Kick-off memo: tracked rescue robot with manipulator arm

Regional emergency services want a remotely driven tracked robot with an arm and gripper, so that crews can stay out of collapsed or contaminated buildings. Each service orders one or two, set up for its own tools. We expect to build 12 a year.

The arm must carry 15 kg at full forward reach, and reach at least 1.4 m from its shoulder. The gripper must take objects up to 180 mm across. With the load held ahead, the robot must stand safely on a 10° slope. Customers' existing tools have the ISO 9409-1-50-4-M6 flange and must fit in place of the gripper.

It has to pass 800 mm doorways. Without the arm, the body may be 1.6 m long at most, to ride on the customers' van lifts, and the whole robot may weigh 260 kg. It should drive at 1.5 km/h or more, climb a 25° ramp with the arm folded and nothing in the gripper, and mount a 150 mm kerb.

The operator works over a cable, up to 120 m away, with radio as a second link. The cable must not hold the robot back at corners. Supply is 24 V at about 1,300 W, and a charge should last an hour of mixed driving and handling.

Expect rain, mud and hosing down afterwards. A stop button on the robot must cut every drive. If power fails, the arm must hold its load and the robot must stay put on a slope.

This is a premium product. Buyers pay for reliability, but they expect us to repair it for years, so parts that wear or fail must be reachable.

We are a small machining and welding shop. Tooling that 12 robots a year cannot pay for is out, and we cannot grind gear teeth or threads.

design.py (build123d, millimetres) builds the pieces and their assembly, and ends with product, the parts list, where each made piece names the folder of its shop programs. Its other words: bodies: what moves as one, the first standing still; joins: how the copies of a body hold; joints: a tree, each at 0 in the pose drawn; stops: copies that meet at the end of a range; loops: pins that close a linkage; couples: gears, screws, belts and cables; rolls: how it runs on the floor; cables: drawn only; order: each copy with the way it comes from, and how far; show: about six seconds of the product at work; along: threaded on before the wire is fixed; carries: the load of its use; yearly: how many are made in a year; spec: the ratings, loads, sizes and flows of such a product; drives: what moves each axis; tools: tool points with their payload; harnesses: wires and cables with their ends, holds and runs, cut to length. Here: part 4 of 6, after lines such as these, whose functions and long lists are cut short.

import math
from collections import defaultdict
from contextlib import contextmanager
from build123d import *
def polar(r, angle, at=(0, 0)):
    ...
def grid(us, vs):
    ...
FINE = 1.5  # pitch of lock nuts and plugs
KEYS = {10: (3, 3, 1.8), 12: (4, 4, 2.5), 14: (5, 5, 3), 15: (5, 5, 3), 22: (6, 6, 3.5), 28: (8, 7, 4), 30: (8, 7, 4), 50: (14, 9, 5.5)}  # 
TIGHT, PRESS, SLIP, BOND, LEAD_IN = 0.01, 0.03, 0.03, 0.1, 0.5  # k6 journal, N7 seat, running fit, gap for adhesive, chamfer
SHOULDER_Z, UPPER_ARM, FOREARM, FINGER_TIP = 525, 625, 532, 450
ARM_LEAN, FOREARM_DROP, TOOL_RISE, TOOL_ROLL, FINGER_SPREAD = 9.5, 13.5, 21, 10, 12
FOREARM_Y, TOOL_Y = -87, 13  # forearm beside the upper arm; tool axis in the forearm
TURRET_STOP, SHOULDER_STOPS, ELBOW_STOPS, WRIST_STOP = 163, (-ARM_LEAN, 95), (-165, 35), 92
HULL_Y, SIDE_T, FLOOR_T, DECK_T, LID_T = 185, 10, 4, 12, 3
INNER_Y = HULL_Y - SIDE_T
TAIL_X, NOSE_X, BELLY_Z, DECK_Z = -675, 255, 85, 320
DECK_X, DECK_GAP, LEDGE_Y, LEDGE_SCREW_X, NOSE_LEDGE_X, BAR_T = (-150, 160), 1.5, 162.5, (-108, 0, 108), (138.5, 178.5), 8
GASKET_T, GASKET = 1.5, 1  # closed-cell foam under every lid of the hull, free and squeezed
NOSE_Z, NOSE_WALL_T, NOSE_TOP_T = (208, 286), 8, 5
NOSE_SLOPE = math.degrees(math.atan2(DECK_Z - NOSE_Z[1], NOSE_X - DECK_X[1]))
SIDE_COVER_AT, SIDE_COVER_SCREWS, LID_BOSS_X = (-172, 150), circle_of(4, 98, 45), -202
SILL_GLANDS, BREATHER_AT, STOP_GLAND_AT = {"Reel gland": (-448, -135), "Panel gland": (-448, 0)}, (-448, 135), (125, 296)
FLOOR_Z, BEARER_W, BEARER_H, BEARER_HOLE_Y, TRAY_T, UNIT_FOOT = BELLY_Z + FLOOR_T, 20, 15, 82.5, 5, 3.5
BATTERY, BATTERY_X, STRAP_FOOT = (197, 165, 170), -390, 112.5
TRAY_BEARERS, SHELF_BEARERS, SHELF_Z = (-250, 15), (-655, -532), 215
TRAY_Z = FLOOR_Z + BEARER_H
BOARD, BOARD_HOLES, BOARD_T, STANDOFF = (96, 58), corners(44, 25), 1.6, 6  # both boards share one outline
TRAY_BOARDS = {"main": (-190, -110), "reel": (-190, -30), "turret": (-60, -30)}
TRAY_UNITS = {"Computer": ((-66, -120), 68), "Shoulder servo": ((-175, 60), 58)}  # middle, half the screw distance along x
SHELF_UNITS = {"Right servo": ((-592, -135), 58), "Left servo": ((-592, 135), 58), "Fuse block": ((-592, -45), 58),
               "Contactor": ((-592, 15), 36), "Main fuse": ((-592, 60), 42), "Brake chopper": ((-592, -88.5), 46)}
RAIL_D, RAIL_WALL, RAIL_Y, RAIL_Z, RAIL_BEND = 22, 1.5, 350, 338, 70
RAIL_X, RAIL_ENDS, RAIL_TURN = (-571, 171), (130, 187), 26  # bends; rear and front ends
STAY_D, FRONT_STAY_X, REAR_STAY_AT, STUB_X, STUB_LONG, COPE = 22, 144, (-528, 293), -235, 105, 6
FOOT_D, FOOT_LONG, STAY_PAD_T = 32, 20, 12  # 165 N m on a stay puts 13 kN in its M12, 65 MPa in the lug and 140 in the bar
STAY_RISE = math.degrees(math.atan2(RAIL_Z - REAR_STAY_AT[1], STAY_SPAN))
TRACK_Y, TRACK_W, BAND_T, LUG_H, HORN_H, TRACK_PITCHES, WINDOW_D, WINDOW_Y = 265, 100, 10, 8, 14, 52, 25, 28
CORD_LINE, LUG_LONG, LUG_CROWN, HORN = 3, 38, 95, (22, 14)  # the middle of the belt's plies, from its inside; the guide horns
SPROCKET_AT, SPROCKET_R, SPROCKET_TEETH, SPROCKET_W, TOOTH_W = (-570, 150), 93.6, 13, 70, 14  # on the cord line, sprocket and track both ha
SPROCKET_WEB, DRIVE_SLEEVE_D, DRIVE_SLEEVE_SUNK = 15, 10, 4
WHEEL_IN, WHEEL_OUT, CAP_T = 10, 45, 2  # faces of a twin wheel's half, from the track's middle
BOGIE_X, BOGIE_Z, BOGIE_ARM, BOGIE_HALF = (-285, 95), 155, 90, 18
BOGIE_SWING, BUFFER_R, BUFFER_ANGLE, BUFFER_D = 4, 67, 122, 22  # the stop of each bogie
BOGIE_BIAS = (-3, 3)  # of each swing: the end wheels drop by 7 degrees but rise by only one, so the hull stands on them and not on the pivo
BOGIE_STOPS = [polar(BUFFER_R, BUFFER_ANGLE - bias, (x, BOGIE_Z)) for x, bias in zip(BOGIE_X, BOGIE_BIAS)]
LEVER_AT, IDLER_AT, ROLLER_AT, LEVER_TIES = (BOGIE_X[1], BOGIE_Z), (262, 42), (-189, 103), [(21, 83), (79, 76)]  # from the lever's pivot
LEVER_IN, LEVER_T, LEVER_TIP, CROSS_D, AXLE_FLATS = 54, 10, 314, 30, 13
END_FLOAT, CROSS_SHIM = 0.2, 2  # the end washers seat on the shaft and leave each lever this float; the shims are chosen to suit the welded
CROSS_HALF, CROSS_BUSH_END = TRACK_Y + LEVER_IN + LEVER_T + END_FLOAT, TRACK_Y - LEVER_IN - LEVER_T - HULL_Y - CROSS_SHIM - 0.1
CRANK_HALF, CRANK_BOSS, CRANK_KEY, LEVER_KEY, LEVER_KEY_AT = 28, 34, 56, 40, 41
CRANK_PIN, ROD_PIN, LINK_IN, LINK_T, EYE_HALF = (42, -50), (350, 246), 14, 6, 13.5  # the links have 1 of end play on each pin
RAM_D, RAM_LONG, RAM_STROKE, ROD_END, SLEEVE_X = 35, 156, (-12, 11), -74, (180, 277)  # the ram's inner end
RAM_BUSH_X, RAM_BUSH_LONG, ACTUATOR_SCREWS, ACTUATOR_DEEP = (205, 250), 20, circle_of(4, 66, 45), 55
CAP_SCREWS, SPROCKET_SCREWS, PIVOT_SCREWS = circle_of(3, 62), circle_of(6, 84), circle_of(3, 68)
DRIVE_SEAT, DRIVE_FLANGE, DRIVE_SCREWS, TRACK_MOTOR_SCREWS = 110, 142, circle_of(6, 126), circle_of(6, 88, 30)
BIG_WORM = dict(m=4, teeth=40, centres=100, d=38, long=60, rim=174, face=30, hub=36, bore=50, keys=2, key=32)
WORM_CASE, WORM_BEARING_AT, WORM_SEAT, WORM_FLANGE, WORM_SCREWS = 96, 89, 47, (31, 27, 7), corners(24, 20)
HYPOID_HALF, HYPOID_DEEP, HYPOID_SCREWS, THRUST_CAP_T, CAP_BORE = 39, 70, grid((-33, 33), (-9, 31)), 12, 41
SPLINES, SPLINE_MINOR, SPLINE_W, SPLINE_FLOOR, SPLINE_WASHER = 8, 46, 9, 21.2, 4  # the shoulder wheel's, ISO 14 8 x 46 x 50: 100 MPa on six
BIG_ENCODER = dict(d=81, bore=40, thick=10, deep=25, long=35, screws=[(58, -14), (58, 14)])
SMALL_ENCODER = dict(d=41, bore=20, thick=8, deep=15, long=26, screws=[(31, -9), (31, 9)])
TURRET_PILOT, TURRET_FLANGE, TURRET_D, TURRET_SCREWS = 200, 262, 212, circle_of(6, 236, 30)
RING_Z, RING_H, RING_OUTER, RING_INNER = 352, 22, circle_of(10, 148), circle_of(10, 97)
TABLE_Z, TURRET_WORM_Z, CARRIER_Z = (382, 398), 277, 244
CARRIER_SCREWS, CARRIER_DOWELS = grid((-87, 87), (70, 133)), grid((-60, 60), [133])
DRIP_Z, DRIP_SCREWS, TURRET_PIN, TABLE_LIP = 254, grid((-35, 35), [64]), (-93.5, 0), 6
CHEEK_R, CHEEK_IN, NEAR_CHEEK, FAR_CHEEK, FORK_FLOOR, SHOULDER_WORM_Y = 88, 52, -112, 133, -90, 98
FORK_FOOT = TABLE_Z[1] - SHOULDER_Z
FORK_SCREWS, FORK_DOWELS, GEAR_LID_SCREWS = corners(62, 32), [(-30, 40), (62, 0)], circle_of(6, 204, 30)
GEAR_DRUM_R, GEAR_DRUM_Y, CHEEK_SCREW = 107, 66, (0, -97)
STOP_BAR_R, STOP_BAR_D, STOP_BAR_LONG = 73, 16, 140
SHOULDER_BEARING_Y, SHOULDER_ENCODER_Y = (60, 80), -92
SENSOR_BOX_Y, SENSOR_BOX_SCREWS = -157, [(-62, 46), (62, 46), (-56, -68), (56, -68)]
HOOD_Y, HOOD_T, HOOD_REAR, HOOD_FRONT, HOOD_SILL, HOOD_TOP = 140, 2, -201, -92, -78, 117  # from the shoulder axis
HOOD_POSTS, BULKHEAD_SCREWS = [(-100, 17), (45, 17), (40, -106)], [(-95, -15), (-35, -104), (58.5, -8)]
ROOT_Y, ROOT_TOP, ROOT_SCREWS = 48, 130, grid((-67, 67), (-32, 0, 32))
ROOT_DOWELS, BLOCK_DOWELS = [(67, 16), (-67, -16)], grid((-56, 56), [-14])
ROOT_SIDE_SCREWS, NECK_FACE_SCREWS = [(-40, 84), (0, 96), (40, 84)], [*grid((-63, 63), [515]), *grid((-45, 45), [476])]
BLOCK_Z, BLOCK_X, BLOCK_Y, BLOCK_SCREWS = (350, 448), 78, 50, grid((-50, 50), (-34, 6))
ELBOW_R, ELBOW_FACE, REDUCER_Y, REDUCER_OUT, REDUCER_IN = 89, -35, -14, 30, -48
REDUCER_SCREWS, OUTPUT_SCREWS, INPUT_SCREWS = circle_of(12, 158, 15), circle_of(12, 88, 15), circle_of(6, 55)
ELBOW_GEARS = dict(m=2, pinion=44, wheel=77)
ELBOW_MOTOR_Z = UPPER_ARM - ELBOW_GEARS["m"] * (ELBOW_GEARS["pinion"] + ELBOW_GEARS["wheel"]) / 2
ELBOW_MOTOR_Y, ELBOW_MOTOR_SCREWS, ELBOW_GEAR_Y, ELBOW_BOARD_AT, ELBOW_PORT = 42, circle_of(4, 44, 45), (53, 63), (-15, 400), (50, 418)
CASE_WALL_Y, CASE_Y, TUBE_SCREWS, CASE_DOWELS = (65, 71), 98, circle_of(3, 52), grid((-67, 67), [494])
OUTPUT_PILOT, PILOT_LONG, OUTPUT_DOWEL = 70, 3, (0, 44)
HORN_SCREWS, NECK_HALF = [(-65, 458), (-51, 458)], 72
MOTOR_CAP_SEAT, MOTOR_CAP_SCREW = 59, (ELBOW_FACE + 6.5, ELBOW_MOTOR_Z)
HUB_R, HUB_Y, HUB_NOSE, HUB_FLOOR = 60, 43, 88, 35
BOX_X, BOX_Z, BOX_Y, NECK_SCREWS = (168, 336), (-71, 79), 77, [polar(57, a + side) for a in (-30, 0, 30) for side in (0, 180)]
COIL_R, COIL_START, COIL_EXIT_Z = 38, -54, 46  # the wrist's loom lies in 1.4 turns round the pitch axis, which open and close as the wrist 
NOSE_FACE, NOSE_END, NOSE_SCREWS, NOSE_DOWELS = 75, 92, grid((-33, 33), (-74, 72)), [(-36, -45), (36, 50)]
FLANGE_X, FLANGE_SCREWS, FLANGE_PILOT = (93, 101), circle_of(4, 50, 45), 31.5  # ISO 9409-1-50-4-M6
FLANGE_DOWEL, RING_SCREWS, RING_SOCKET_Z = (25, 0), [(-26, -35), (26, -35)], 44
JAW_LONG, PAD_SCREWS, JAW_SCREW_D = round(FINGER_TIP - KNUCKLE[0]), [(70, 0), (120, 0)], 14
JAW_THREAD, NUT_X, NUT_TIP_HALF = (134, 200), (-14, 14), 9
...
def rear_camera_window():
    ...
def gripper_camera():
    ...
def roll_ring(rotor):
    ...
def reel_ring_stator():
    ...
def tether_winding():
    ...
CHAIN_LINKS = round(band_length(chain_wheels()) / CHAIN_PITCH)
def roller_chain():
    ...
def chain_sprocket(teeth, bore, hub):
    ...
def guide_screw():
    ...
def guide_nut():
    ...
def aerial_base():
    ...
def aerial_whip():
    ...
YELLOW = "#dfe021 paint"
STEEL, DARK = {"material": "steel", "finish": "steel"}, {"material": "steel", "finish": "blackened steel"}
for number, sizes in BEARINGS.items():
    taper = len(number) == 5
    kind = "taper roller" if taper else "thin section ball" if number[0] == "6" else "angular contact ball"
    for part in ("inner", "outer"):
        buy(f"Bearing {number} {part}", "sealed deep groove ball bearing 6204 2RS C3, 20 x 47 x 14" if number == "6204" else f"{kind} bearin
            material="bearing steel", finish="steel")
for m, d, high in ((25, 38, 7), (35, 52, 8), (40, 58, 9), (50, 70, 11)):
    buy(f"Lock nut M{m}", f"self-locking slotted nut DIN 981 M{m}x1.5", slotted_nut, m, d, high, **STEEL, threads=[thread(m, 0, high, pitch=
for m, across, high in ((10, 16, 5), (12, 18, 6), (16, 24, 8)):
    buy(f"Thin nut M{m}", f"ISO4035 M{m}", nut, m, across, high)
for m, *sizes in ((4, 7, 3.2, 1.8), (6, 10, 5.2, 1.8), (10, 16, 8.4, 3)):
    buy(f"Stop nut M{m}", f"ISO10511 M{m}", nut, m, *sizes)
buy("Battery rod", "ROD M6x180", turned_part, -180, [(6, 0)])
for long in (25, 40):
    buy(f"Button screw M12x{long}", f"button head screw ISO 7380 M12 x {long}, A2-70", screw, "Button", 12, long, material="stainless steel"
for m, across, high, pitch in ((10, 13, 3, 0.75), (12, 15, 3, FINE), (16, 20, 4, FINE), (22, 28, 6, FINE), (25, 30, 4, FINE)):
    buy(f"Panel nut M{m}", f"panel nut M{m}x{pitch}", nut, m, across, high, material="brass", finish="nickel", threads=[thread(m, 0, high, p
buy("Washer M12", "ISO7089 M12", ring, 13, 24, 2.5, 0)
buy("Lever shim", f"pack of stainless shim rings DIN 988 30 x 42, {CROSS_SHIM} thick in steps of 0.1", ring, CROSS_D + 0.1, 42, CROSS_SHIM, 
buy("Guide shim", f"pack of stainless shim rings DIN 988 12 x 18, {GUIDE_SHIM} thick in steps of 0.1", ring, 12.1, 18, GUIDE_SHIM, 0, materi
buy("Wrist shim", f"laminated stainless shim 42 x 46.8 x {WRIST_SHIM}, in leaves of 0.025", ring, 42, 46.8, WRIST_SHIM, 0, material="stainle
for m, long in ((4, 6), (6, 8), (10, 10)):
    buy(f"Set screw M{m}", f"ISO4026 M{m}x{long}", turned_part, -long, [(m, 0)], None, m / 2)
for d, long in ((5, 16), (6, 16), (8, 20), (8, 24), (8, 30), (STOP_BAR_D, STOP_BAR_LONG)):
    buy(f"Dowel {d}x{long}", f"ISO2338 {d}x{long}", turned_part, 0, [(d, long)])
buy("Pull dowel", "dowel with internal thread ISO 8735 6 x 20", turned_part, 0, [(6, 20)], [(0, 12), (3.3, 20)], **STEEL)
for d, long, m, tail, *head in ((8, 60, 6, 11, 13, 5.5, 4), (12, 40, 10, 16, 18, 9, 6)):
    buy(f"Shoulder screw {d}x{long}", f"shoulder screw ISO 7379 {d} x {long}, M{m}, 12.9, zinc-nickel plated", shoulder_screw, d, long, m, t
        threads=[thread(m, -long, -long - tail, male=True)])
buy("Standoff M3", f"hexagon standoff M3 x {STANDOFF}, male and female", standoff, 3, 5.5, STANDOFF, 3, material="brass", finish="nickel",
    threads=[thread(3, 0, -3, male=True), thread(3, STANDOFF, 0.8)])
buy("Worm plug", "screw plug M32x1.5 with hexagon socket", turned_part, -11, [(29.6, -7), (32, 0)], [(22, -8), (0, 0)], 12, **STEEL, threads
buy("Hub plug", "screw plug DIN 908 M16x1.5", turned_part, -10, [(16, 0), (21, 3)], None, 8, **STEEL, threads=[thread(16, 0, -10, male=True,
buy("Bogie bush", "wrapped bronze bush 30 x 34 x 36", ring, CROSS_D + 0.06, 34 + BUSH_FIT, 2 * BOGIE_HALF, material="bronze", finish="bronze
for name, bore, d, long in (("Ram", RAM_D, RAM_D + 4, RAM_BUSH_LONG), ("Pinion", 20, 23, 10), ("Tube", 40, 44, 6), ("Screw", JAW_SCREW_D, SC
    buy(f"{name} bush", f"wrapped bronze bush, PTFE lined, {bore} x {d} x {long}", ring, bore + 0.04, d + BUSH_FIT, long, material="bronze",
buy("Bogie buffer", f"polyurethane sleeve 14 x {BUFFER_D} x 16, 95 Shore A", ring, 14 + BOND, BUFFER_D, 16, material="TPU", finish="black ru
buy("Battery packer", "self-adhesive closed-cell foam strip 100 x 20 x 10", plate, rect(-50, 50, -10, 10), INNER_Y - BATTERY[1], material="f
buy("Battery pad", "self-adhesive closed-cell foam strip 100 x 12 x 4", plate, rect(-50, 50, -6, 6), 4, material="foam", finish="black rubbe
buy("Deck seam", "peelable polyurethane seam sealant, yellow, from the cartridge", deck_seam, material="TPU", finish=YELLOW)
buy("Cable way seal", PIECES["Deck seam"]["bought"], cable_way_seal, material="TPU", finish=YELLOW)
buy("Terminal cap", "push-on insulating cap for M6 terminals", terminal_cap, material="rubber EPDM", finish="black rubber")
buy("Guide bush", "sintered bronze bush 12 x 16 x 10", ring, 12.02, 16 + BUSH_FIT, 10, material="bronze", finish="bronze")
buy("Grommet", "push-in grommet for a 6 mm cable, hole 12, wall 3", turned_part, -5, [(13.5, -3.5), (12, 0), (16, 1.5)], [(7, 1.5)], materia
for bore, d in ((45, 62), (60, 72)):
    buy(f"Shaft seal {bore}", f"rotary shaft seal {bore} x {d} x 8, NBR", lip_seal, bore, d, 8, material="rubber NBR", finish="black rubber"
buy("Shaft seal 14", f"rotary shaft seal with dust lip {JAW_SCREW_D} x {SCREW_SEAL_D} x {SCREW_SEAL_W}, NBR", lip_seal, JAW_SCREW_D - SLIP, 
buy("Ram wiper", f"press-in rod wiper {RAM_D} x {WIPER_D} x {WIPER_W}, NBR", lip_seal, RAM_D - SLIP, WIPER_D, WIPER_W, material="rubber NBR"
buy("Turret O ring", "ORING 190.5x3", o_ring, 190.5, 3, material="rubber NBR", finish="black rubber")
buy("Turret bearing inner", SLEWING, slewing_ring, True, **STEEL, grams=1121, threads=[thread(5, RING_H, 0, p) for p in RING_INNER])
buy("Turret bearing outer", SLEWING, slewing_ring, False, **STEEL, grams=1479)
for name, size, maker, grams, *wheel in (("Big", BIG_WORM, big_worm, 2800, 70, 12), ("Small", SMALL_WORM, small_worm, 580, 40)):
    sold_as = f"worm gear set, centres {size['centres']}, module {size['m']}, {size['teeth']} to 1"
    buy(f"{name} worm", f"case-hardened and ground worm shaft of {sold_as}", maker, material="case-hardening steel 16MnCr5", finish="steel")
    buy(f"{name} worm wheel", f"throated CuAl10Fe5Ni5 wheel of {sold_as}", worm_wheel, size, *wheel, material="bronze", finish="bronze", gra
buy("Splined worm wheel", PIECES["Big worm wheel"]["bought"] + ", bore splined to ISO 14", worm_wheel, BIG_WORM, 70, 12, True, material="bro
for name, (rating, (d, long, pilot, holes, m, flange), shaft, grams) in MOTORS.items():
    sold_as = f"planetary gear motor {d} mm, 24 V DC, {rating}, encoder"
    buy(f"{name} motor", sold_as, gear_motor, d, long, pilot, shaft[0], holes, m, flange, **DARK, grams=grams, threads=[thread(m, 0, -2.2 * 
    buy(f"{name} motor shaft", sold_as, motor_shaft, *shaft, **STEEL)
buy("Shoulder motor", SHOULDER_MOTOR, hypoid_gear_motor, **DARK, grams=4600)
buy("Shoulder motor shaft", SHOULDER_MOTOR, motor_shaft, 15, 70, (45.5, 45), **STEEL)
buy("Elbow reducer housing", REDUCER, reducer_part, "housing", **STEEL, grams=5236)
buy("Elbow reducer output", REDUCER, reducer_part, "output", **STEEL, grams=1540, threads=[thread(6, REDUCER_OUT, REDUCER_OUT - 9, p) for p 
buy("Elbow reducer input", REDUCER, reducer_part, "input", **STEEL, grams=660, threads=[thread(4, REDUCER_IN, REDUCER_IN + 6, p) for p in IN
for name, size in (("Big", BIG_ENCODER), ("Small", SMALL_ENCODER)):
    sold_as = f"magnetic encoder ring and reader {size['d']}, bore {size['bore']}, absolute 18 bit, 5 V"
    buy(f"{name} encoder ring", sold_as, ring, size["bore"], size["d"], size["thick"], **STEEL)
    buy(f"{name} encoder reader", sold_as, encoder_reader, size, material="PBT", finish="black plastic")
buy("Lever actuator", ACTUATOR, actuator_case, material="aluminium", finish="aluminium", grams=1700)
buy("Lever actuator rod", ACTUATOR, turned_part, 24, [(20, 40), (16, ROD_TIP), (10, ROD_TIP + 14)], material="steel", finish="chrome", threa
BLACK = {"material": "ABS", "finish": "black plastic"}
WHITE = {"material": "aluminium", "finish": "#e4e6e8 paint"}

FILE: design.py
SERVO_PLUGS = {"supply": ("XT90", (-32, -14, 7, 13)), "bus": ("Micro-Fit 2x3", (-32, 14, 6, 7.5)), "motor": ("MR60", (32, -14, 6, 12)), "sensors": ("Micro-Fit 2x4", (32, 14, 6, 9))}
SERVO_SOCKETS, STUDS = [socket for _, socket in SERVO_PLUGS.values()], [(-18, 0), (18, 0)]
FEEDS_AT, CHOPPER_FEED_AT, FOREARM_FEED_AT = (-10, 0), (39.5, 0), (-36, -21)  # the fuse block's terminals
FUSE_BLOCK_STUDS, FUSE_BLOCK_SOCKETS = [(42, -16), (42, 16)], [(-2, 0, 50, 6), (*FOREARM_FEED_AT, 9, 6)]
POWER_STUDS = {"Fuse block": (FUSE_BLOCK_STUDS, 24), "Contactor": (STUDS, 42), "Main fuse": (STUDS, 20)}
COMPUTER_SOCKETS = [(-45, 0, 6, 8), (-10, -22, 6, 5), (-10, 22, 6, 5)]
buy("Battery", "sealed lead-acid battery 12 V 40 Ah, M6 terminals", battery, **BLACK, grams=12500)
buy("Tie mount", "bonded saddle for cable ties, 16 x 16", tie_mount, material="PA6", finish="black plastic")
buy("Servo drive", "potted servo drive for brushed and brushless motors, 24 V 30 A, 60 A peak, CAN, safe torque off input that also feeds its brake output", cased_unit, 58, 66, 26, SERVO_SOCKETS,
    material="aluminium", finish="aluminium", grams=280)
buy("Computer", "embedded computer 24 V 15 W with video server, tether modem and radio", cased_unit, 68, 90, 36, COMPUTER_SOCKETS, material="aluminium", finish="dark grey paint", grams=520)
buy("Fuse block", "blade fuse block 32 V 100 A with negative bus and cover, screw terminals 6 mm2 41 A, fuses 25, 25, 20, 10, 15, 15 and 15 A", cased_unit, 58, 60, 24, FUSE_BLOCK_SOCKETS, FUSE_BLOCK_STUDS, **BLACK, grams=200)
buy("Contactor", "DC contactor 100 A, coil 24 V 3 W", cased_unit, 36, 42, 42, (), STUDS, **BLACK, grams=220)
buy("Brake chopper", "potted brake chopper for a 24 V bus, cuts in at 30 V, with 2 ohm resistor, 15 A for 2 s", cased_unit, 46, 24, 30, material="aluminium", finish="aluminium", grams=150)
buy("Main fuse", "bolt-down fuse 32 V 80 A in holder, with a 5 A fused tap", cased_unit, 42, 24, 20, (), STUDS, **BLACK, grams=70)
buy("Main switch", "sealed lit rocker switch 24 V 10 A, snap-in", rocker_switch, material="PA6", finish="#e02818 plastic")
buy("Stop button", "sealed mushroom stop switch, short body, M22 bush, twist release, 1 NC with positive opening, 24 V 6 A", stop_button, material="PA6", finish="red plastic", threads=[thread(22, 0, -14, male=True, pitch=FINE)])
buy("Ready lamp", "LED pilot lamp 16 mm, 24 V 0.5 W", turned_part, -22, [(14, -12), (16, 0), (20, 3), (15, 7)], material="PC", finish="#70f060 plastic", threads=[thread(16, 0, -12, male=True, pitch=FINE)])
buy("Charge lamp", "LED pilot lamp 10 mm, 24 V 0.3 W", turned_part, -18, [(8, -10), (10, 0), (13, 2), (8, 5)], material="PC", finish="#f0b020 plastic", threads=[thread(10, 0, -10, male=True, pitch=0.75)])
for name, coding, keyways in (("Panel", "D", (0, 90)), ("Charge", "T", (0, 180)), ("Probe", "A", (0,))):  # IEC 61076-2-101 and -111: tether, charger and probe can't be swapped
    buy(f"{name} socket", f"potted M12 panel socket, {coding}-coded, 4 pins, 60 V 4 A, IP67", m12_socket, keyways, material="brass", finish="nickel",
        threads=[thread(16, 0, -11, male=True, pitch=FINE), thread(12, 4, 12, male=True, pitch=1)])
for name, kind, m, stud, *sizes in (("Stop", "cable gland", 12, 9, 15, 18, 3), ("Reel", "split cable gland", 25, 11, 29, 22, 9), ("Panel", "split cable gland", 25, 11, 29, 22, 5)):
    buy(f"{name} gland", f"{kind} M{m}x1.5, IP67, with a multi-hole insert for a bundle of {sizes[-1]} mm", gland, m, stud, *sizes, material="PA6", finish="black plastic",
        threads=[thread(m, 0, -stud, male=True, pitch=FINE)])
buy("Breather", "membrane vent plug M12x1.5, IP67", turned_part, -10, [(12, 0), (17, 7)], [(7, 4), (0, 7)], material="PA6", finish="black plastic",
    threads=[thread(12, 0, -10, male=True, pitch=FINE)])  # lets the batteries' gas out of the sealed hull
buy("Tether plug", "M12 cable plug, D-coded, 4 pins, 60 V 4 A", turned_part, 4, [(17, 16), (14, 34)], [(12, 12), (0, 34)], material="brass", finish="nickel", threads=[thread(12, 4, 12, pitch=1)])
buy("Socket cap", "M12 dust cap", turned_part, 4, [(18, 17)], [(12, 13), (0, 17)], **BLACK, threads=[thread(12, 4, 13, pitch=1)])
FOREARM_CAMERA = "sealed zoom camera with pan and tilt servo motors, 24 V 6 W, commands over its video pair"
for name, which, grams in (("Forearm camera", "foot", 100), ("Forearm camera neck", "neck", 150), ("Forearm camera head", "head", 350)):
    buy(name, FOREARM_CAMERA, forearm_camera, which, **WHITE, grams=grams)
REAR_CAMERA = "sealed camera with lamp and pan servo motor on a wall bracket, 24 V 7 W, commands over its video pair"
buy("Rear camera", REAR_CAMERA, rear_camera, False, **WHITE, grams=200)
buy("Rear camera head", REAR_CAMERA, rear_camera, True, **WHITE, grams=600)
buy("Rear camera window", REAR_CAMERA, rear_camera_window, material="PC", finish="#12301e plastic")
buy("Gripper camera", "sealed flat camera 24 V 2 W", gripper_camera, **WHITE, grams=120, threads=[thread(4, 0, 8, p) for p in HAND_CAMERA_SCREWS])
ROLL_RING, REEL_RING = "pancake slip ring, bore 71, 4 ways, 48 V 2 A, flat lead outlet", "capsule slip ring with angled M12 outlet, 2 ways, 48 V 2 A"
buy("Roll slip ring stator", ROLL_RING, roll_ring, False, material="aluminium", finish="aluminium", grams=80, threads=[thread(3, NOSE_FACE, NOSE_FACE + 6, p) for p in RING_SCREWS])
buy("Roll slip ring rotor", ROLL_RING, roll_ring, True, material="aluminium", finish="aluminium", grams=90, threads=[thread(3, FLANGE_X[0], FLANGE_X[0] - 6, p) for p in RING_SCREWS])
buy("Reel slip ring stator", REEL_RING, reel_ring_stator, material="brass", finish="nickel", grams=110, threads=[thread(16, 10, -2, male=True, pitch=FINE)])
buy("Reel slip ring rotor", REEL_RING, turned_part, -24, [(12.5 - BOND, -3), (6, 8)], **BLACK)
buy("Rail plug", "weld-on end cap for tube 22 x 1.5", turned_part, -4, [(RAIL_D - 2 * RAIL_WALL - 0.5, 0), (RAIL_D, 2)], [(15.5, 0), (0, 2)], material="stainless steel", finish="stainless steel")
buy("Tether", "screened two-core tether cable 6 mm, 150 m, wound", tether_winding, material="PVC", finish="#5fa860 plastic", grams=5400)
buy("Track cord", f"endless rubber belt with four polyester plies, 630 N/mm, {TRACK_W} x {BAND_T} x {band_length(track_wheels()):.0f}, punched, with {2 * TRACK_PITCHES} oval steel eyelets", track_cord,
    material="fabric", finish="#3c403c plastic", grams=2600)
buy("Reel chain", f"roller chain 06B-1, simplex, {CHAIN_LINKS} pitches", roller_chain, **DARK, grams=260)
for name, bore, hub in (("drum", 30, 44), ("screw", 14, 40), ("motor", 10, 26)):
    buy(f"Reel {name} sprocket", f"sprocket 06B-1, {REEL_TEETH[name]} teeth, bore {bore} with keyway", chain_sprocket, REEL_TEETH[name], bore, hub, **STEEL)
GUIDE = f"self-reversing lead screw 20 mm, lead {GUIDE_LEAD}, stroke {2 * GUIDE_TRAVEL}, with flanged follower nut"
buy("Guide screw", GUIDE, guide_screw, material="stainless steel", finish="steel")
buy("Guide nut", GUIDE, guide_nut, material="bronze", finish="bronze")
AERIAL = "swivel aerial 2.4 GHz 8 dBi on a bulkhead socket"
buy("Aerial base", AERIAL, aerial_base, **BLACK, threads=[thread(10, 0, -12, male=True, pitch=0.75)])
buy("Aerial whip", AERIAL, aerial_whip, **BLACK)

# ================================================================ made pieces by material and finish
MADE = {
    ("aluminium 5052-H32", YELLOW): ["Hull side", "Hull floor", "Side cover", "Lid boss", "Nose ridge", "Deck", "Nose top", "Nose wall", "Nose lid", "Rear lid", "Sprocket cap", "Wheel cap", "Idler cap", "Roller cap", "Gear lid",
                                     "Sensor lid", "Hood bulkhead", "Hood back", "Hood side", "Hood floor", "Block lid", "Gear case lid", "Forearm lid", "Forearm board lid",
                                     "Side plate lid", "Cable plate lid", "Wrist disc", "Reel bracket", "Right reel plate", "Left reel plate", "Reel guard", "Drum flange", "Stay pad", "Bay sill"],
    ("aluminium 6061-T6", YELLOW): ["Nose sleeve", "Switch box", "Bearer", "Deck ledge", "Nose ledge", "Tail ledge", "Drive housing", "Track lever", "Lever sleeve", "Turret base", "Turret table", "Shoulder fork", "Worm cap", "Thrust cap", "Sensor box", "Barrel foot", "Barrel",
                                    "Barrel cone", "Elbow housing", "Elbow horn", "Elbow ring", "Motor cap", "Gear case", "Forearm hub", "Hub cover", "Forearm neck", "Forearm box",
                                    "Worm plate", "Cable plate", "Wrist cover", "Wrist housing", "Wrist top cover", "Wrist pod", "Wrist lid", "Wrist bridge", "Loom cover", "Wrist nose",
                                    "Reel boss", "Reel hub", "Drum barrel", "Chain case"],
    ("aluminium 7075-T6", YELLOW): ["Arm root"],
    ("structural steel S355", YELLOW): ["Lever crank", "Lever link", "End washer"],
    ("acetal (POM)", "#dde3ea plastic"): ["Cable cap"],
    ("PC", "clear"): ["Bay guard"],
    ("aluminium 7075-T6", "black paint"): ["Bogie stop"],
    ("aluminium 6061-T6", "hard anodised aluminium"): ["Fairlead"],
    ("aluminium 6061-T6", "black paint"): ["Bogie", "Wheel hub", "Idler hub"],
    ("aluminium 6061-T6", "aluminium"): ["Battery strap", "Worm carrier", "Hood post", "Cable tube", "Drum stub", "Lever tie", "Pivot cap", "Reel tie", "Preload cap", "Loom arm"],
    ("aluminium 5052-H32", "aluminium"): ["Name plate", "Root plate", "Drip plate", "Lead cleat", "Electronics tray", "Power shelf"],
    ("aluminium 7075-T6", "aluminium"): ["Elbow gear", "Roll shaft", "Gripper base", "Palm plate", "Outer link", "Inner link", "Jaw"],
    ("stainless steel 304", "stainless steel"): ["Rail", "Front stay", "Rear stay", "Stay foot", "Rail stub", "Guide rod", "Aerial bracket", "Idler axle", "Seal sleeve", "Lever ram"],
    ("steel C45", "zinc steel"): ["Bogie pivot", "Wheel axle", "Bearing spacer", "Drive sleeve"],
    ("steel C45", "blackened steel"): ["Jaw pad", "Worm shim", "Spline washer", "Worm coupling", "Bearing retainer"],
    ("alloy steel 42CrMo4", "steel"): ["Sprocket shaft", "Turret shaft", "Shoulder shaft", "Elbow pinion", "Drive trunnion", "Cable trunnion", "Roll gear",
                                       "Jaw gear", "Hand pinion", "Roll pinion", "Jaw screw"],
    ("alloy steel 42CrMo4", "zinc steel"): ["Cross shaft"],
    ("phosphor bronze", "bronze"): ["Cross shaft bush", "Jaw nut"],
    ("acetal (POM)", "#a89a4a plastic"): ["Sprocket"],
    ("acetal (POM)", "black plastic"): ["Top roller"],
    ("acetal (POM)", "grey plastic"): ["Guide carriage"],
    ("TPU", "black rubber"): ["Wheel tyre", "Idler tyre"],
    ("rubber NR", "#3c403c plastic"): ["Track lug"],
    ("rubber NBR", "black rubber"): ["Jaw facing"],
    ("foam", "black rubber"): ["Cover gasket", "Nose gasket", "Guard gasket", "Lid gasket"],
    ("FR4", "green"): ["Drive board", "Main board"],
}
for (material, finish), names in MADE.items():
    PIECES.update({name: {"folder": name.lower().replace(" ", "_"), "material": material, "finish": finish} for name in names})
PIECES["Jaw screw"]["threads"] = [thread(JAW_SCREW_D, *JAW_THREAD, male=True)]
PIECES["Fairlead"]["threads"] = [thread(25, -8, -20, male=True, pitch=FINE)]
PIECES["Jaw nut"]["threads"] = [{**thread(JAW_SCREW_D, 0, 0), "from": [NUT_X[0], 0, 0], "to": [NUT_X[1], 0, 0]}]


# ================================================================ assembly, in the fitters' order
# Screws and plain nuts go in with thread locker. Gears run in grease, and the arm's lids, the fork's foot and the forearm's side plates are bedded in flange sealant.
# "glue" on a shaft is retaining compound; keys carry the torque of gears and sprockets.
PLACES, BODIES = defaultdict(list), defaultdict(list)
JOINS, JOINTS, STOPS, LOOPS, COUPLES, DRIVES, ORDER = [], [], [], [], [], [], []
BENCHES = [ORDER]
STANDARD = {"Cap": "ISO4762", "Button": "ISO7380", "Countersunk": "ISO10642"}

class Frame:
    """A place on a body, in which pieces are laid out."""

    def __init__(self, place, body):
        self.place, self.body = place, body

    def at(self, place):
        return Frame(self.place * place, self.body)

    def on(self, body):
        return Frame(self.place, body)

    def along(self, way, at=(0, 0, 0), x=None):
        return self.at(facing(way, at, x))

    def up(self, z):
        return self.at(Pos(0, 0, z))

    def down(self, z):
        return self.along("-Z", (0, 0, z))

    def point(self, *p):
        return [round(v, 3) for v in (self.place * Pos(*p)).position]

    def way(self, way):
        return [round(v, 6) for v in (self.place * Pos(*WAYS.get(way, way))).position - self.place.position]

    def copy(self, name):
        PLACES[name].append(self.place)
        BODIES[self.body].append(last(name))
        return last(name)

    def step(self, names, come="+Z", travel=80, **how):
        """One step of the order: from a way, or along a list of moves from its place outward."""
        if isinstance(come, list):
            how["path"] = [self.way(move) for move in come]
        elif come:
            how.update({"from": self.way(come), "travel": travel})
        BENCHES[-1].append({"put": names, **how})

    def put(self, name, come="+Z", travel=80, **joins):
        made = self.copy(name)
        self.step([made], come, travel)
        for kind, others in joins.items():
            JOINS.extend([made, other, kind] for other in ([others] if isinstance(others, str) else others))
        return made

    def many(self, name, points, level, way="+Z", travel=30):
        names = [self.along(way, spot(p, level, way)).copy(name) for p in points]
        self.step(names, way, travel)
        return names

    def screws(self, kind, m, long, points, level, way="+Z", singly=False, finish="stainless steel", room=2):
        name = buy(f"{kind} screw M{m}x{long}", f"{STANDARD[kind]} M{m}x{long}", screw, kind, m, long, finish=finish)
        for some in [[p] for p in points] if singly else [points]:
            self.many(name, some, level, way, long + room)

    def dowels(self, name, points, level, into, way="+Z", travel=30):
        pins = self.many(name, points, level, way, travel)
        JOINS.extend([pin, into, "press"] for pin in pins)
        return pins

    def key(self, d, middle, long, come="+X", count=1):
        wide, high, _ = KEYS[d]
        name = buy(f"Key {wide}x{high}x{long}", f"parallel key DIN 6885 A {wide} x {high} x {long}", parallel_key, d, long, **STEEL)
        for turned in round_about(count):
            self.up(middle).at(turned).put(name, come, 12)

    def bearing(self, number, shaft, housing, come="+Z", slides=False):
        """Both rings from z = 0 up, each on the body of the copy that it sits on; both are pressed, unless the outer one slides in its seat."""
        rings = [self.on(body_of(mate)).copy(f"Bearing {number} {part}") for part, mate in (("inner", shaft), ("outer", housing))]
        JOINS.extend([made, mate[0] if isinstance(mate, tuple) else mate, "press"] for made, mate in zip(rings, [shaft] if slides else [shaft, housing]))
        self.step(rings, come)

    @contextmanager
    def group(self, name, come="+Z", travel=200, **how):
        BENCHES.append([])
        yield
        done = BENCHES.pop()
        BENCHES[-1].append({"group": name, "steps": [{"put": done[0]["put"]}, *done[1:]]})
        self.step(["@" + name], come, travel, **how)

    def joint(self, name, on, way="+Z", at=(0, 0, 0), kind="hinge", **more):
        JOINTS.append({"name": name, "type": kind, "on": on, "moves": self.body, "at": self.point(*at), "axis": self.way(way), **more})

    def board(self, name):
        """A circuit board on four standoffs."""
        self.many("Standoff M3", BOARD_HOLES, 0)
        made = self.up(STANDOFF).put(name)
        self.screws("Button", 3, 6, BOARD_HOLES, STANDOFF + BOARD_T)
        return made

    def encoder(self, name, size, shaft, come="+Z"):
        """The ring on a shaft, and its reader on this body."""
        self.on(body_of(shaft)).put(f"{name} encoder ring", come, glue=shaft)
        reader = self.put(f"{name} encoder reader", come)
        self.screws("Button", 3, size["thick"] + (6 if size is BIG_ENCODER else 4), size["screws"], size["thick"])
        return reader


def last(name):
    return f"{name}-{len(PLACES[name])}"


def coming(name, body):
    """The next copy of a piece, for a join to what is put later."""
    return f"{name}-{len(PLACES[name]) + 1}", body


def body_of(made):
    return made[1] if isinstance(made, tuple) else next(body for body, names in BODIES.items() if made in names)


def drive(joint, by, rated, peak, speed, **more):
    DRIVES.append({"joint": joint, "by": by, "rated": rated, "peak": peak, "speed": speed, **more})


def couple(follows, leader, ratio, between, **more):
    COUPLES.append({"follows": follows, "drive": leader, "ratio": ratio, "between": between, **more})


def stops(joint, ends, moving, *fixed):
    """What the moving copy meets at each end: one copy for both, or one for each."""
    STOPS.extend({"joint": joint, "at": at, "between": [moving, other]} for at, other in zip(ends, (fixed[0], fixed[-1])))


def motor(name, case, shaft, come="-Z"):
    pair = [case.copy(f"{name} motor"), shaft.copy(f"{name} motor shaft")]
    case.step(pair, come)
    return pair


def meshing_worm(worm, wheel, teeth):
    """A worm's frame, its x toward the wheel, turned into mesh; and its turns for one of the wheel."""
    seen = Frame(wheel.place.inverse() * worm.place, "")
    (x, y, _), (dx, dy, _) = seen.point(0, 0, 0), seen.way("+Z")
    ratio = -math.copysign(teeth, x * dy - y * dx)
    return worm.at(Rot(0, 0, -ratio * math.degrees(math.atan2(y, x)))), ratio


def meshing_pinion(gears, angle):
    """The turn of a pinion that lies at that angle from its wheel's first tooth."""
    return Rot(0, 0, angle + 180 + (180 + angle * gears["wheel"]) / gears["pinion"])


HULL = Frame(Location(), "hull")
TURRET = HULL.on("turret")
FORK = TURRET.up(SHOULDER_Z)
ARM = FORK.at(Rot(0, ARM_LEAN, 0)).on("upper arm")
FORE = ARM.up(UPPER_ARM).at(Pos(0, FOREARM_Y, 0) * Rot(0, FOREARM_DROP - ARM_LEAN, 0)).on("forearm")
HAND = FORE.at(Pos(FOREARM, TOOL_Y, 0) * Rot(0, -FOREARM_DROP - TOOL_RISE, 0)).on("wrist")
GRIPPER = HAND.at(Rot(TOOL_ROLL, 0, 0)).on("gripper")
SIDES = (("right", -1, "-Y"), ("left", 1, "+Y"))
UNITS = {}  # copies that are wired


def weld_hull():
    floor = HULL.put("Hull floor", None)
    sides = [HULL.at(Pos(0, side * (HULL_Y - SIDE_T / 2) - SIDE_T / 2, 0)).put("Hull side", out, weld=floor) for _, side, out in SIDES]
    for x, z in grid((BATTERY_X - STRAP_FOOT, BATTERY_X + STRAP_FOOT, *TRAY_BEARERS), [FLOOR_Z]) + grid(SHELF_BEARERS, [SHELF_Z - BEARER_H]):
        HULL.at(Pos(x, 0, z)).put("Bearer", travel=300, weld=sides)
    wall = HULL.along("+X", (NOSE_X - NOSE_WALL_T, 0, 0)).put("Nose wall", weld=[*sides, floor])
    RAM_AXIS.put("Nose sleeve", "-Z", weld=wall)
    cross = HULL.up(DECK_Z - DECK_T - BAR_T).put("Nose ledge", weld=sides)
    for (_, side, _), sheet in zip(SIDES, sides):
        ledge = HULL.at(Pos(0, side * LEDGE_Y, DECK_Z - DECK_T)).put("Deck ledge", weld=[sheet, cross])
        HULL.along("-Y", (FRONT_STAY_X, side * (INNER_Y - STAY_PAD_T / 2) + STAY_PAD_T / 2, RAIL_Z)).put("Stay pad", "+Y", weld=[sheet, ledge])
    NOSE.put("Nose ridge", weld=NOSE.put("Nose top", weld=[*sides, wall, cross]))
    HULL.up(DECK_Z - BAR_T).put("Tail ledge", "-X", weld=[floor, *sides])


NOSE = HULL.at(Pos(DECK_X[1], 0, DECK_Z) * Rot(0, NOSE_SLOPE, 0))
RAM_AXIS = HULL.along("+X", (0, 0, ROD_PIN[1]))


def fit_lever_drive():
    for x, come in zip(RAM_BUSH_X, ("-Z", "+Z")):
        RAM_AXIS.up(x).put("Ram bush", come, 150, press="Nose sleeve-1")
    RAM_AXIS.down(SLEEVE_X[1]).put("Ram wiper", "-Z", press="Nose sleeve-1")
    face = RAM_AXIS.up(SLEEVE_X[0])
    pair = [face.copy("Lever actuator"), face.on("actuator rod").copy("Lever actuator rod")]
    HULL.step(pair, [(-220, 0, 0), (0, 0, 200)])
    face.screws("Cap", 6, ACTUATOR_DEEP + 10, ACTUATOR_SCREWS, -ACTUATOR_DEEP, "-Z")
    rod = HULL.on("actuator rod").along("+X", (ROD_PIN[0], 0, ROD_PIN[1]), "+Z")
    rod.put("Lever ram", travel=110)
    shaft = HULL.on("levers").at(Pos(LEVER_AT[0], 0, LEVER_AT[1]))
    slope = math.degrees(math.atan2(ROD_PIN[1] - LINK_FOOT[1], ROD_PIN[0] - LINK_FOOT[0]))
    links = HULL.on("lever links").at(Pos(LINK_FOOT[0], 0, LINK_FOOT[1]) * Rot(0, -slope, 0))
    for _, side, out in SIDES:
        links.at(Pos(0, side * (LINK_IN + LINK_T / 2) - LINK_T / 2, 0)).put("Lever link", out, 30)
    shaft.put("Lever crank", "-Z", 120)
    eyes = [(0, 0), (LINK_LONG, 0)]
    links.many("Shoulder screw 12x40", eyes, -LINK_IN - LINK_T, "-Y", 60)
    links.many("Stop nut M10", eyes, LINK_IN + LINK_T, "+Y")
    with shaft.group("cross shaft", "-Y", 600):
        shaft.along("+Y").put("Cross shaft")
        shaft.along("+Y").key(CROSS_D, 0, CRANK_KEY)
    shaft.many("Set screw M6", CENTRE, 26, "+X", 10)
    for _, side, out in SIDES:
        bush = shaft.on("hull").along(out, (0, side * HULL_Y, 0))
        bush.put("Cross shaft bush", travel=170, press=f"Hull side-{1 + (side > 0)}")
        bush.on("levers").up(CROSS_BUSH_END + 0.1).put("Lever shim", travel=150)
    rod.joint("track levers", "hull", kind="slide", range=RAM_STROKE)  # the idlers go 40 down, or up until the tracks run 3 under the rails
    stops("track levers", RAM_STROKE, *pair[::-1])
    links.joint("lever links", "actuator rod", "+Y", (LINK_LONG, 0, 0))
    shaft.joint("cross shaft", "hull", "+Y")
    LOOPS.append({"between": ["lever links", "levers"], "at": links.point(0, 0, 0), "axis": [0, 1, 0]})
    drive("track levers", pair, 5000, 5000, 8, brake=True)


def fit_final_drive(name, side, out):
    seat_ = HULL.along(out, (SPROCKET_AT[0], side * HULL_Y, SPROCKET_AT[1]))
    shaft = seat_.on(f"{name} sprocket").at(Rot(0, 0, -side * wraps(track_wheels())[0][0]))
    with seat_.group(f"{name} final drive"):
        housing = seat_.put("Drive housing")
        spindle = coming("Sprocket shaft", shaft.body)
        seat_.up(60).bearing("32007", spindle, housing)
        seat_.up(80).put("Shaft seal 45", press=housing)
        shaft.put("Sprocket shaft", travel=120)
        seat_.down(30).bearing("32007", spindle, housing)
        shaft.down(12).put("Lock nut M35")
        pair = motor("Track", seat_.up(-SIDE_T), shaft.up(-SIDE_T))
        seat_.screws("Cap", 6, 30, TRACK_MOTOR_SCREWS, 11, singly=True)
    seat_.screws("Cap", 8, 20, DRIVE_SCREWS, 11)
    middle = TRACK_Y - HULL_Y
    shaft.many("Drive sleeve", SPROCKET_SCREWS, middle + SPROCKET_W / 2 - SPROCKET_WEB - DRIVE_SLEEVE_SUNK)
    shaft.up(middle).put("Sprocket")
    shaft.up(middle + SPROCKET_W / 2).put("Sprocket cap")
    shaft.screws("Countersunk", 6, 30, SPROCKET_SCREWS, middle + SPROCKET_W / 2 + 5)
    shaft.joint(f"{name} track", "hull", "+Z" if side > 0 else "-Z")
    drive(f"{name} track", pair, 76, 150, 300, brake=True)
    UNITS[f"{name} track motor"] = pair[0]


def on_track(joint, wheel, side):
    n = 1 + (side > 0)
    COUPLES.append({"follows": joint, "drive": f"{SIDES[n - 1][0]} track", "between": [wheel, f"Sprocket-{n}"], "belt": f"Track cord-{n}"})


def fit_wheel_half(half, side):
    hub = half.put("Wheel hub")
    on_track(half.body, half.put("Wheel tyre", glue=hub), side)
    half.up(30).put("Thin nut M16")
    half.up(WHEEL_OUT).put("Wheel cap")
    half.screws("Button", 4, 10, CAP_SCREWS, WHEEL_OUT + CAP_T)


def fit_bogie(name, k, side, out):
    """With the inner halves of its wheels; the outer ones go on after the track, whose horns run between them."""
    bogie, wheels = HULL.on(f"{name} bogie").at(Pos(BOGIE_X[k], side * TRACK_Y, BOGIE_Z)), []
    swing = [BOGIE_BIAS[k] - BOGIE_SWING, BOGIE_BIAS[k] + BOGIE_SWING]
    bogie.joint(bogie.body, "hull", "+Y", range=swing, holds_by="load")  # the ground rocks it
    with bogie.group(bogie.body, out):
        beam = bogie.put("Bogie")
        bogie.along("+Y", (0, -BOGIE_HALF, 0)).put("Bogie bush", press=beam)
        for which, (u, v) in zip(("trailing", "leading"), BOGIE_AXLES):
            wheel = bogie.on(f"{name} {which} wheel").along(out, (u, 0, v))
            axle = coming("Wheel axle", wheel.body)
            wheel.down(-4).bearing("6204", axle, beam)
            wheel.up(-4).put("Bearing spacer")
            wheel.up(4).bearing("6204", axle, beam)
            wheel.put("Wheel axle")
            fit_wheel_half(wheel.down(0), side)
            wheel.joint(wheel.body, bogie.body, "+Z" if side > 0 else "-Z")
            wheels.append(wheel)
    stops(bogie.body, swing, beam, f"Bogie buffer-{len(PLACES['Bogie'])}")
    return wheels


def fit_running_gear(name, side, out):
    inward = "+Y" if side < 0 else "-Y"
    cover = HULL.along(out, spot(SIDE_COVER_AT, side * HULL_Y, "Y"))
    cover.put("Cover gasket")
    cover.up(GASKET).put("Side cover")
    cover.screws("Button", 4, 10, SIDE_COVER_SCREWS, GASKET + 2)
    for at in BOGIE_STOPS:
        stop = HULL.along(out, spot(at, side * HULL_Y, "Y"))
        stop.up(TRACK_Y - HULL_Y - 8).put("Bogie buffer", glue=stop.put("Bogie stop"))
        stop.screws("Button", 10, 25, CENTRE, -SIDE_T, "-Z", room=40)
    pivot = HULL.along(out, (BOGIE_X[0], side * HULL_Y, BOGIE_Z), "+Z")
    pivot.put("Bogie pivot")
    pivot.screws("Cap", 8, 16, PIVOT_SCREWS, 8)
    road_wheels = fit_bogie(f"{name} rear", 0, side, out)
    pivot.up(PIVOT_END).put("Pivot cap")
    pivot.screws("Cap", 8, 40, CENTRE, PIVOT_END + 26)

    levers = HULL.on("levers").at(Pos(LEVER_AT[0], side * TRACK_Y, LEVER_AT[1]))
    shaft = levers.along(out)
    inner, outer = (levers.at(Pos(0, way * side * (LEVER_IN + LEVER_T / 2) - LEVER_T / 2, 0)) for way in (-1, 1))
    face = LEVER_IN + LEVER_T
    shaft.key(CROSS_D, -LEVER_KEY_AT, LEVER_KEY)
    with levers.group(f"{name} lever", out):
        shaft.down(0).put("Lever sleeve", "-Z", weld=inner.put("Track lever"))
        for u, v in LEVER_TIES:
            levers.along(out, (u, -side * LEVER_IN, v)).put("Lever tie")
        levers.screws("Button", 8, 20, LEVER_TIES, -side * face, inward)
        for which, (u, v), piece, cap in (("idler", IDLER_AT, "Idler hub", "Idler cap"), ("roller", ROLLER_AT, "Top roller", "Roller cap")):
            wheel = levers.on(f"{name} {which}").along("+Y", (u, 0, v))
            with levers.group(wheel.body, out):
                hub = wheel.put(piece)
                axle = wheel.on("levers").put("Idler axle", travel=130)
                for half in (wheel, wheel.down(0)):
                    half.up(WHEEL_OUT - 14).bearing("6204", axle, hub)
                    if which == "idler":
                        half.put("Idler tyre", glue=hub)
                    half.up(WHEEL_OUT).put(cap)
                    half.screws("Button", 4, 12, CAP_SCREWS, WHEEL_OUT + CAP_T)
            wheel.joint(wheel.body, "levers")
            on_track(wheel.body, last("Idler tyre") if which == "idler" else hub, side)
        levers.many("Washer M12", [IDLER_AT, ROLLER_AT], -side * face, inward)
        levers.many("Thin nut M12", [IDLER_AT, ROLLER_AT], -side * (face + 2.5), inward)
    road_wheels += fit_bogie(f"{name} front", 1, side, out)
    shaft.key(CROSS_D, LEVER_KEY_AT, LEVER_KEY, [(4.5, 0, 0), (0, 0, 60)])
    track = HULL.at(Pos(0, side * TRACK_Y, 0))
    with track.group(f"{name} track", None, in_place="wound"):  # laid over sprocket, roller and the idler, drawn right back
        belt = track.put("Track cord")
        for place in track_places(0.5):
            track.at(place).up(BAND_T - CORD_LINE).put("Track lug", travel=30, glue=belt)
    for wheel in road_wheels:
        fit_wheel_half(wheel, side)
    with levers.group(f"{name} outer lever", out):
        shaft.put("Lever sleeve", "-Z", weld=outer.put("Track lever"))
    levers.screws("Button", 8, 20, LEVER_TIES, side * face, out)
    shaft.up(face + END_FLOAT).put("End washer")
    shaft.screws("Button", 10, 20, CENTRE, face + END_FLOAT + 3)
    levers.screws("Cap", 5, 60, grid((LEVER_T / 2 - face, face - LEVER_T / 2), [IDLER_AT[1]]), LEVER_TIP, "+X")  # they tension the track
    levers.many("Washer M12", [IDLER_AT, ROLLER_AT], side * face, out)
    levers.many("Thin nut M12", [IDLER_AT, ROLLER_AT], side * (face + 2.5), out)


def fit_rail(name, side, out):
    rail = HULL.at(Pos(0, side * RAIL_Y, RAIL_Z))
    with HULL.group(f"{name} rail", out):
        bent = rail.along("+Z" if side < 0 else "-Z")
        tube = bent.put("Rail")
        for x, long, angle in zip(RAIL_X, RAIL_ENDS, (180 - RAIL_TURN, RAIL_TURN)):
            bent.along((*polar(1, angle), 0), (*polar(long, angle, (x, 0)), 0), "+Z").put("Rail plug", weld=tube)
        front = rail.along((0, -side, 0), (FRONT_STAY_X, 0, 0), "+X").put("Front stay", weld=tube)
        y, z = polar(1, STAY_RISE)
        rear = rail.along((0, -side * y, -z), (REAR_STAY_AT[0], 0, 0), (-side, 0, 0)).put("Rear stay", weld=tube)
        for stay, at in ((front, (FRONT_STAY_X, RAIL_Z)), (rear, REAR_STAY_AT)):
            HULL.along(out, spot(at, side * HULL_Y, "Y")).put("Stay foot", "-Z", weld=stay)
        stub = rail.along("-Z", (STUB_X, 0, 0))
        stub.up(STUB_LONG).put("Rail plug", weld=stub.put("Rail stub", weld=tube))
    for at, grip, long in ((REAR_STAY_AT, 0, 25), ((FRONT_STAY_X, RAIL_Z), STAY_PAD_T, 40)):
        HULL.many(f"Button screw M12x{long}", [at], side * (INNER_Y - grip), "+Y" if side < 0 else "-Y", long + 2)


def fit_big_worm(name, case, housing, wheel):
    """Worm, bearings, cap and motor; the case's z runs toward the motor and its x toward the wheel."""
    worm, ratio = meshing_worm(case.on(f"{name.lower()} worm"), wheel, BIG_WORM["teeth"])
    made = worm.copy("Big worm")
    case.step([made], [(0, 0, 72), (0, 0, 175)], lead=worm_lead(BIG_WORM), at=worm.point(0, 0, 0))
    case.up(-WORM_BEARING_AT).bearing("32005", made, housing, [(0, 0, -30)])
    cap = case.down(-WORM_CASE).at(Rot(0, 0, -90))
    cap.put("Worm cap", travel=20)
    cap.screws("Cap", 6, 20, WORM_SCREWS, 6)
    case.down(WORM_BEARING_AT).bearing("32005", made, housing, "-Z")
    case.up(WORM_BEARING_AT).put("Worm shim")
    face = case.down(WORM_CASE).at(Rot(0, 0, -90))
    out, grip, long, screws = (0, 8, 20, WORM_SCREWS) if name == "Turret" else (THRUST_CAP_T, HYPOID_DEEP, 80, HYPOID_SCREWS)
    if out:
        face.put("Thrust cap", "-Z", 20)
        face.screws("Countersunk", 6, 25, WORM_SCREWS, -out, "-Z")
    pair = motor(name, face.up(-out), worm.down(WORM_CASE + out))
    face.screws("Cap", 6, long, screws, -out - grip, "-Z")
    worm.joint(worm.body, case.body)
    couple(worm.body, name.lower(), ratio, [made, "Splined worm wheel-1" if out else "Big worm wheel-1"])
    UNITS[f"{name.lower()} motor"] = pair[0]
    return pair


def fit_turret():
    HULL.up(DECK_Z - DECK_T).put("Deck")
    with HULL.group("worm carrier", "-Z"):
        carrier = HULL.put("Worm carrier")
        HULL.dowels("Dowel 8x24", CARRIER_DOWELS, DECK_Z - DECK_T - 13, carrier)
        HULL.up(DRIP_Z).put("Drip plate")
        HULL.screws("Button", 4, 8, DRIP_SCREWS, DRIP_Z + 1)
    HULL.screws("Countersunk", 8, 25, CARRIER_SCREWS, DECK_Z, finish=YELLOW)
    wheel = TURRET.up(TURRET_WORM_Z)
    with HULL.group("turret unit"):
        pin, = HULL.dowels("Dowel 8x24", [TURRET_PIN], RING_Z - 7.5, HULL.put("Turret base"))
        HULL.step([HULL.up(RING_Z).copy("Turret bearing outer"), TURRET.up(RING_Z).copy("Turret bearing inner")])
        HULL.screws("Cap", 5, 25, RING_OUTER, RING_Z + RING_H - 5.4)
        shaft = TURRET.put("Turret shaft", travel=160)
        with HULL.group("table"):
            TURRET.put("Turret table")
            TURRET.step([TURRET.up(TABLE_Z[0] - 7).copy("Turret O ring")], "-Z")
        TURRET.screws("Cap", 5, 30, RING_INNER, TABLE_Z[1] - 6)
        TURRET.key(50, TURRET_WORM_Z + 1, BIG_WORM["key"], count=BIG_WORM["keys"])
        wheel.put("Big worm wheel", "-Z")
        wheel.down(-BIG_WORM["hub"] / 2).put("Lock nut M50")
    HULL.screws("Cap", 8, 20, TURRET_SCREWS, DECK_Z + 10)
    UNITS["turret encoder"] = TURRET_ENCODER.encoder("Big", BIG_ENCODER, shaft)
    TURRET.joint("turret", "hull", at=(0, 0, RING_Z), range=[-TURRET_STOP, TURRET_STOP])
    stops("turret", (-TURRET_STOP, TURRET_STOP), "Turret table-1", pin)
    case = HULL.along("-X", (0, BIG_WORM["centres"], TURRET_WORM_Z), "-Y")
    drive("turret", fit_big_worm("Turret", case, carrier, wheel), 210, 270, 15, brake=True)  # 13.5 N m x 40 x 0.39 at the start, 0.5 once it runs


TURRET_ENCODER = HULL.along("-Z", (0, 0, CARRIER_Z), "+Y")
SHOULDER_ENCODER = FORK.along("-Y", (0, SHOULDER_ENCODER_Y, 0), "+Z")


def fit_electrics():
    HULL.many("Stop gland", [STOP_GLAND_AT], TAIL_X, "-X")
    HULL.many("Panel nut M12", [STOP_GLAND_AT], TAIL_X + FLOOR_T, "+X")
    trays = (("Electronics tray", TRAY_BEARERS, TRAY_Z, TRAY_UNITS), ("Power shelf", SHELF_BEARERS, SHELF_Z, SHELF_UNITS))
    for name, bearers, z, units in trays:
        with HULL.group(name.lower(), [(0, 0, 20), (-190, 0, 0), (0, 0, 260)] if z == TRAY_Z else "+Z", 300):
            HULL.up(z).put(name)
            for unit, (at, _) in units.items():
                UNITS[unit.lower()] = HULL.at(Pos(*at, z + TRAY_T)).put("Servo drive" if "servo" in unit else unit)
            HULL.screws("Button", 4, 8, unit_screws(units), z + TRAY_T + UNIT_FOOT)
            for board, at in TRAY_BOARDS.items() if z == TRAY_Z else ():
                UNITS[f"{board} board"] = HULL.at(Pos(*at, z + TRAY_T)).board("Main board" if board == "main" else "Drive board")
        HULL.screws("Cap", 6, 16, grid(bearers, (-BEARER_HOLE_Y, BEARER_HOLE_Y)), z + TRAY_T)
    for name, side, _ in SIDES:
        bay = HULL.at(Pos(BATTERY_X, side * BEARER_HOLE_Y, FLOOR_Z) * Rot(0, 0, 90 - 90 * side))
        HULL.along((0, -side, 0), (BATTERY_X, side * INNER_Y, FLOOR_Z + 20), "+X").put("Battery packer", glue=f"Hull side-{1 + (side > 0)}")  # the foam gives 5 a side
        for k, way in ((1, 1), (2, -1)):
            HULL.along((way, 0, 0), (BATTERY_X - way * (STRAP_FOOT - BEARER_W / 2), side * BEARER_HOLE_Y, FLOOR_Z + BEARER_H / 2), "+Y").put("Battery pad", glue=f"Bearer-{k}")
        UNITS[f"{name} battery"] = bay.put("Battery", travel=260)
        bay.up(BATTERY[2]).put("Battery strap")
        bay.many("Battery rod", grid((-STRAP_FOOT, STRAP_FOOT), [0]), BATTERY[2] + 14, travel=190)
        bay.many("Stop nut M6", grid((-STRAP_FOOT, STRAP_FOOT), [0]), BATTERY[2] + 6)
    for unit, points, z in ([(f"{name} battery", [(BATTERY_X + x, side * (BEARER_HOLE_Y + y)) for x, y in BATTERY_POSTS], FLOOR_Z + BATTERY[2] + 3) for name, side, _ in SIDES]
                            + [(name.lower(), moved(studs, SHELF_UNITS[name][0]), SHELF_Z + TRAY_T + high) for name, (studs, high) in POWER_STUDS.items()]):
        JOINS.extend([cap, UNITS[unit], "press"] for cap in HULL.many("Terminal cap", points, z))

def fit_shoulder():
    FORK.dowels("Dowel 8x24", FORK_DOWELS, FORK_FOOT - 14, "Turret table-1")
    fork = FORK.put("Shoulder fork")
    FORK.screws("Cap", 10, 50, FORK_SCREWS, FORK_FLOOR)
    with ARM.group("arm root"):
        root = ARM.put("Arm root")
        ARM.screws("Button", 5, 8, ROOT_SIDE_SCREWS, -ROOT_Y, "-Y")
        ARM.along("+X", (ROOT_Y, 0, 82)).put("Root plate", glue=root)
    FORK.screws("Button", 4, 8, [CHEEK_SCREW], CHEEK_R)
    axis = ARM.along("+Y", x="-Z")
    with axis.group("shoulder shaft", travel=260):
        shaft = axis.put("Shoulder shaft")
        axis.key(50, 0, 80)
    for end in (axis, axis.down(0)):
        end.up(ROOT_Y).put("Seal sleeve", travel=100)
        end.on("turret").down(SHOULDER_BEARING_Y[0]).put("Shaft seal 60", "-Z", 100, press=fork)
        end.up(SHOULDER_BEARING_Y[0]).bearing("32010", shaft, fork)
    axis.down(-SHOULDER_BEARING_Y[1]).put("Lock nut M50")
    UNITS["shoulder encoder"] = SHOULDER_ENCODER.encoder("Big", BIG_ENCODER, shaft)
    FORK.put("Sensor box", "-Y")  # the loom is now laid and tied in the open arm root; the barrel comes down over its tail
    FORK.screws("Cap", 5, 12, SENSOR_BOX_SCREWS, NEAR_CHEEK - 4, "-Y")
    with ARM.group("upper arm", travel=300):
        foot = ARM.put("Barrel foot")
        cone = ARM.put("Barrel cone", weld=ARM.put("Barrel", weld=foot))
        ARM.dowels("Dowel 8x24", BLOCK_DOWELS, BLOCK_Z[0] - 14, cone)
        ARM.dowels("Dowel 8x24", ROOT_DOWELS, ROOT_TOP + 13, foot, "-Z")
        ARM.put("Elbow housing")
        ARM.screws("Cap", 8, 25, BLOCK_SCREWS, BLOCK_Z[0] - 14, "-Z")
    ARM.screws("Cap", 8, 25, ROOT_SCREWS, ROOT_TOP - 12, "-Z")
    bars = FORK.dowels(f"Dowel {STOP_BAR_D}x{STOP_BAR_LONG}", STOP_BARS, GEAR_DRUM_Y + 5.5 - STOP_BAR_LONG, fork, "+Y", 220)
    wheel = axis.up(SHOULDER_WORM_Y)
    wheel.put("Splined worm wheel")
    wheel.up(BIG_WORM["hub"] / 2).put("Spline washer")
    wheel.up(BIG_WORM["hub"] / 2 + SPLINE_WASHER).put("Lock nut M40")
    ARM.joint("shoulder", "turret", "+Y", range=SHOULDER_STOPS)  # from upright, just short of the hood, to 15 degrees under level
    stops("shoulder", SHOULDER_STOPS, root, *bars)
    wall = FORK.along("+X", (-CHEEK_R - LID_T, 0, 0))
    with FORK.group("bulkhead", "-X", 60):
        wall.put("Hood bulkhead")
        wall.many("Hood post", HOOD_POSTS, 0, "-Z")
        wall.screws("Countersunk", 4, 12, HOOD_POSTS, LID_T)
    wall.screws("Button", 5, 10, BULKHEAD_SCREWS, 0, "-Z")
    case = FORK.along("-X", (0, SHOULDER_WORM_Y, -BIG_WORM["centres"]), "+Z")
    drive("shoulder", fit_big_worm("Shoulder", case, fork, wheel), 800, 1000, 8, brake=True)  # 53 N m x 40 x 0.39 at the start, 0.5 once it runs; weight and payload ask 590
    lid = FORK.along("+Y", (0, FAR_CHEEK, 0))
    lid.put("Gear lid")
    lid.screws("Button", 4, 10, GEAR_LID_SCREWS, HOOD_T)


def side_lid(frame, name, y, way, points, long=10):
    """A flat lid whose sketch lies in x and z, on the face at y."""
    out = LID_T if way == "+Y" else -LID_T
    made = frame.along("-Y", (0, max(y, y + out), 0)).put(name, "-Z" if way == "+Y" else "+Z")
    if points:
        frame.screws("Button" if long == 10 else "Cap", 4, long, points, y + out, way)
    return made


ELBOW_ENCODER = FORE.along("-Y", (0, HUB_FLOOR, 0), "-X")


def fit_elbow():
    ARM.screws("Button", 4, 8, NECK_FACE_SCREWS, ELBOW_FACE, "-Y")
    UNITS["elbow board"] = ARM.along("-Y", (ELBOW_BOARD_AT[0], BLOCK_Y - 6, ELBOW_BOARD_AT[1])).board("Drive board")
    unit = ARM.along("-Y", (0, REDUCER_Y, UPPER_ARM))
    parts = [unit.copy("Elbow reducer housing"), FORE.along("-Y", (0, REDUCER_Y - FOREARM_Y, 0)).copy("Elbow reducer output"), unit.on("elbow gear").copy("Elbow reducer input")]
    unit.step(parts)
    unit.put("Elbow ring")
    unit.screws("Button", 6, 35, REDUCER_SCREWS, 21)
    wheel = unit.on("elbow gear").down(REDUCER_IN)
    wheel.put("Elbow gear")
    wheel.screws("Cap", 4, 25, INPUT_SCREWS, 20)
    face = ARM.along("+Y", (0, ELBOW_MOTOR_Y, ELBOW_MOTOR_Z))
    pinion = face.on("elbow pinion").at(meshing_pinion(ELBOW_GEARS, 90))
    pair = motor("Elbow", face, pinion, [(0, 0, -130)])
    face.screws("Countersunk", 4, 16, ELBOW_MOTOR_SCREWS, BLOCK_Y - ELBOW_MOTOR_Y)
    pinion.up(ELBOW_GEAR_Y[0] - ELBOW_MOTOR_Y).put("Elbow pinion", glue=pair[1])
    ARM.along("-Y", (0, ELBOW_FACE, ELBOW_MOTOR_Z)).put("Motor cap")
    ARM.many("Set screw M6", [MOTOR_CAP_SCREW], (MOTOR_CAP_SEAT - 0.1) / 2 + 8, "+X", 50)
    ARM.along("-Y", (0, ELBOW_FACE, 0)).put("Elbow horn")
    ARM.screws("Button", 5, 20, HORN_SCREWS, ELBOW_FACE - 12, "-Y")
    ARM.dowels("Dowel 5x16", CASE_DOWELS, BLOCK_Y - 8.5, "Elbow housing-1", "+Y")
    ARM.put("Gear case", "+Y")
    mouth = ARM.along("+Y", (0, CASE_WALL_Y[1], UPPER_ARM))
    tube = mouth.put("Cable tube", travel=170)
    FORE.dowels("Dowel 6x16", [OUTPUT_DOWEL], HUB_Y + 8, parts[1], "-Y")
    with FORE.group("forearm hub", "-Y"):
        hub = FORE.put("Forearm hub")
        FORE.along("+X").put("Forearm neck", weld=hub)
        FORE.along("+Y", (0, HUB_FLOOR, 0)).put("Tube bush", press=hub)
    FORE.screws("Cap", 6, 16, OUTPUT_SCREWS, HUB_FLOOR, "-Y")
    mouth.screws("Button", 4, 8, TUBE_SCREWS, 3)
    UNITS["elbow encoder"], UNITS["elbow motor"] = ELBOW_ENCODER.encoder("Small", SMALL_ENCODER, tube), pair[0]
    FORE.joint("elbow", "upper arm", "+Y", (0, HUB_Y, 0), range=ELBOW_STOPS)
    stops("elbow", ELBOW_STOPS, hub, "Elbow ring-1")
    wheel.joint("elbow gear", "upper arm")
    pinion.joint("elbow pinion", "upper arm")
    couple("elbow gear", "elbow", -160, [parts[2], parts[1]], unit=True)
    couple("elbow pinion", "elbow gear", -ELBOW_GEARS["wheel"] / ELBOW_GEARS["pinion"], ["Elbow pinion-1", "Elbow gear-1"])
    drive("elbow", pair, 290, 520, 12.8, brake=True)  # the reducer's rating; the motor gives 410, and the peak at the bridge's 9 A


WRIST_ENCODER = FORE.along("-Y", (FOREARM, -BOX_Y - LID_T, 0), "-Z")
LOOM_ARM = HAND.along("+Y", (0, -TOOL_Y, 0), spot(polar(1, COIL_START), 0, "Y"))
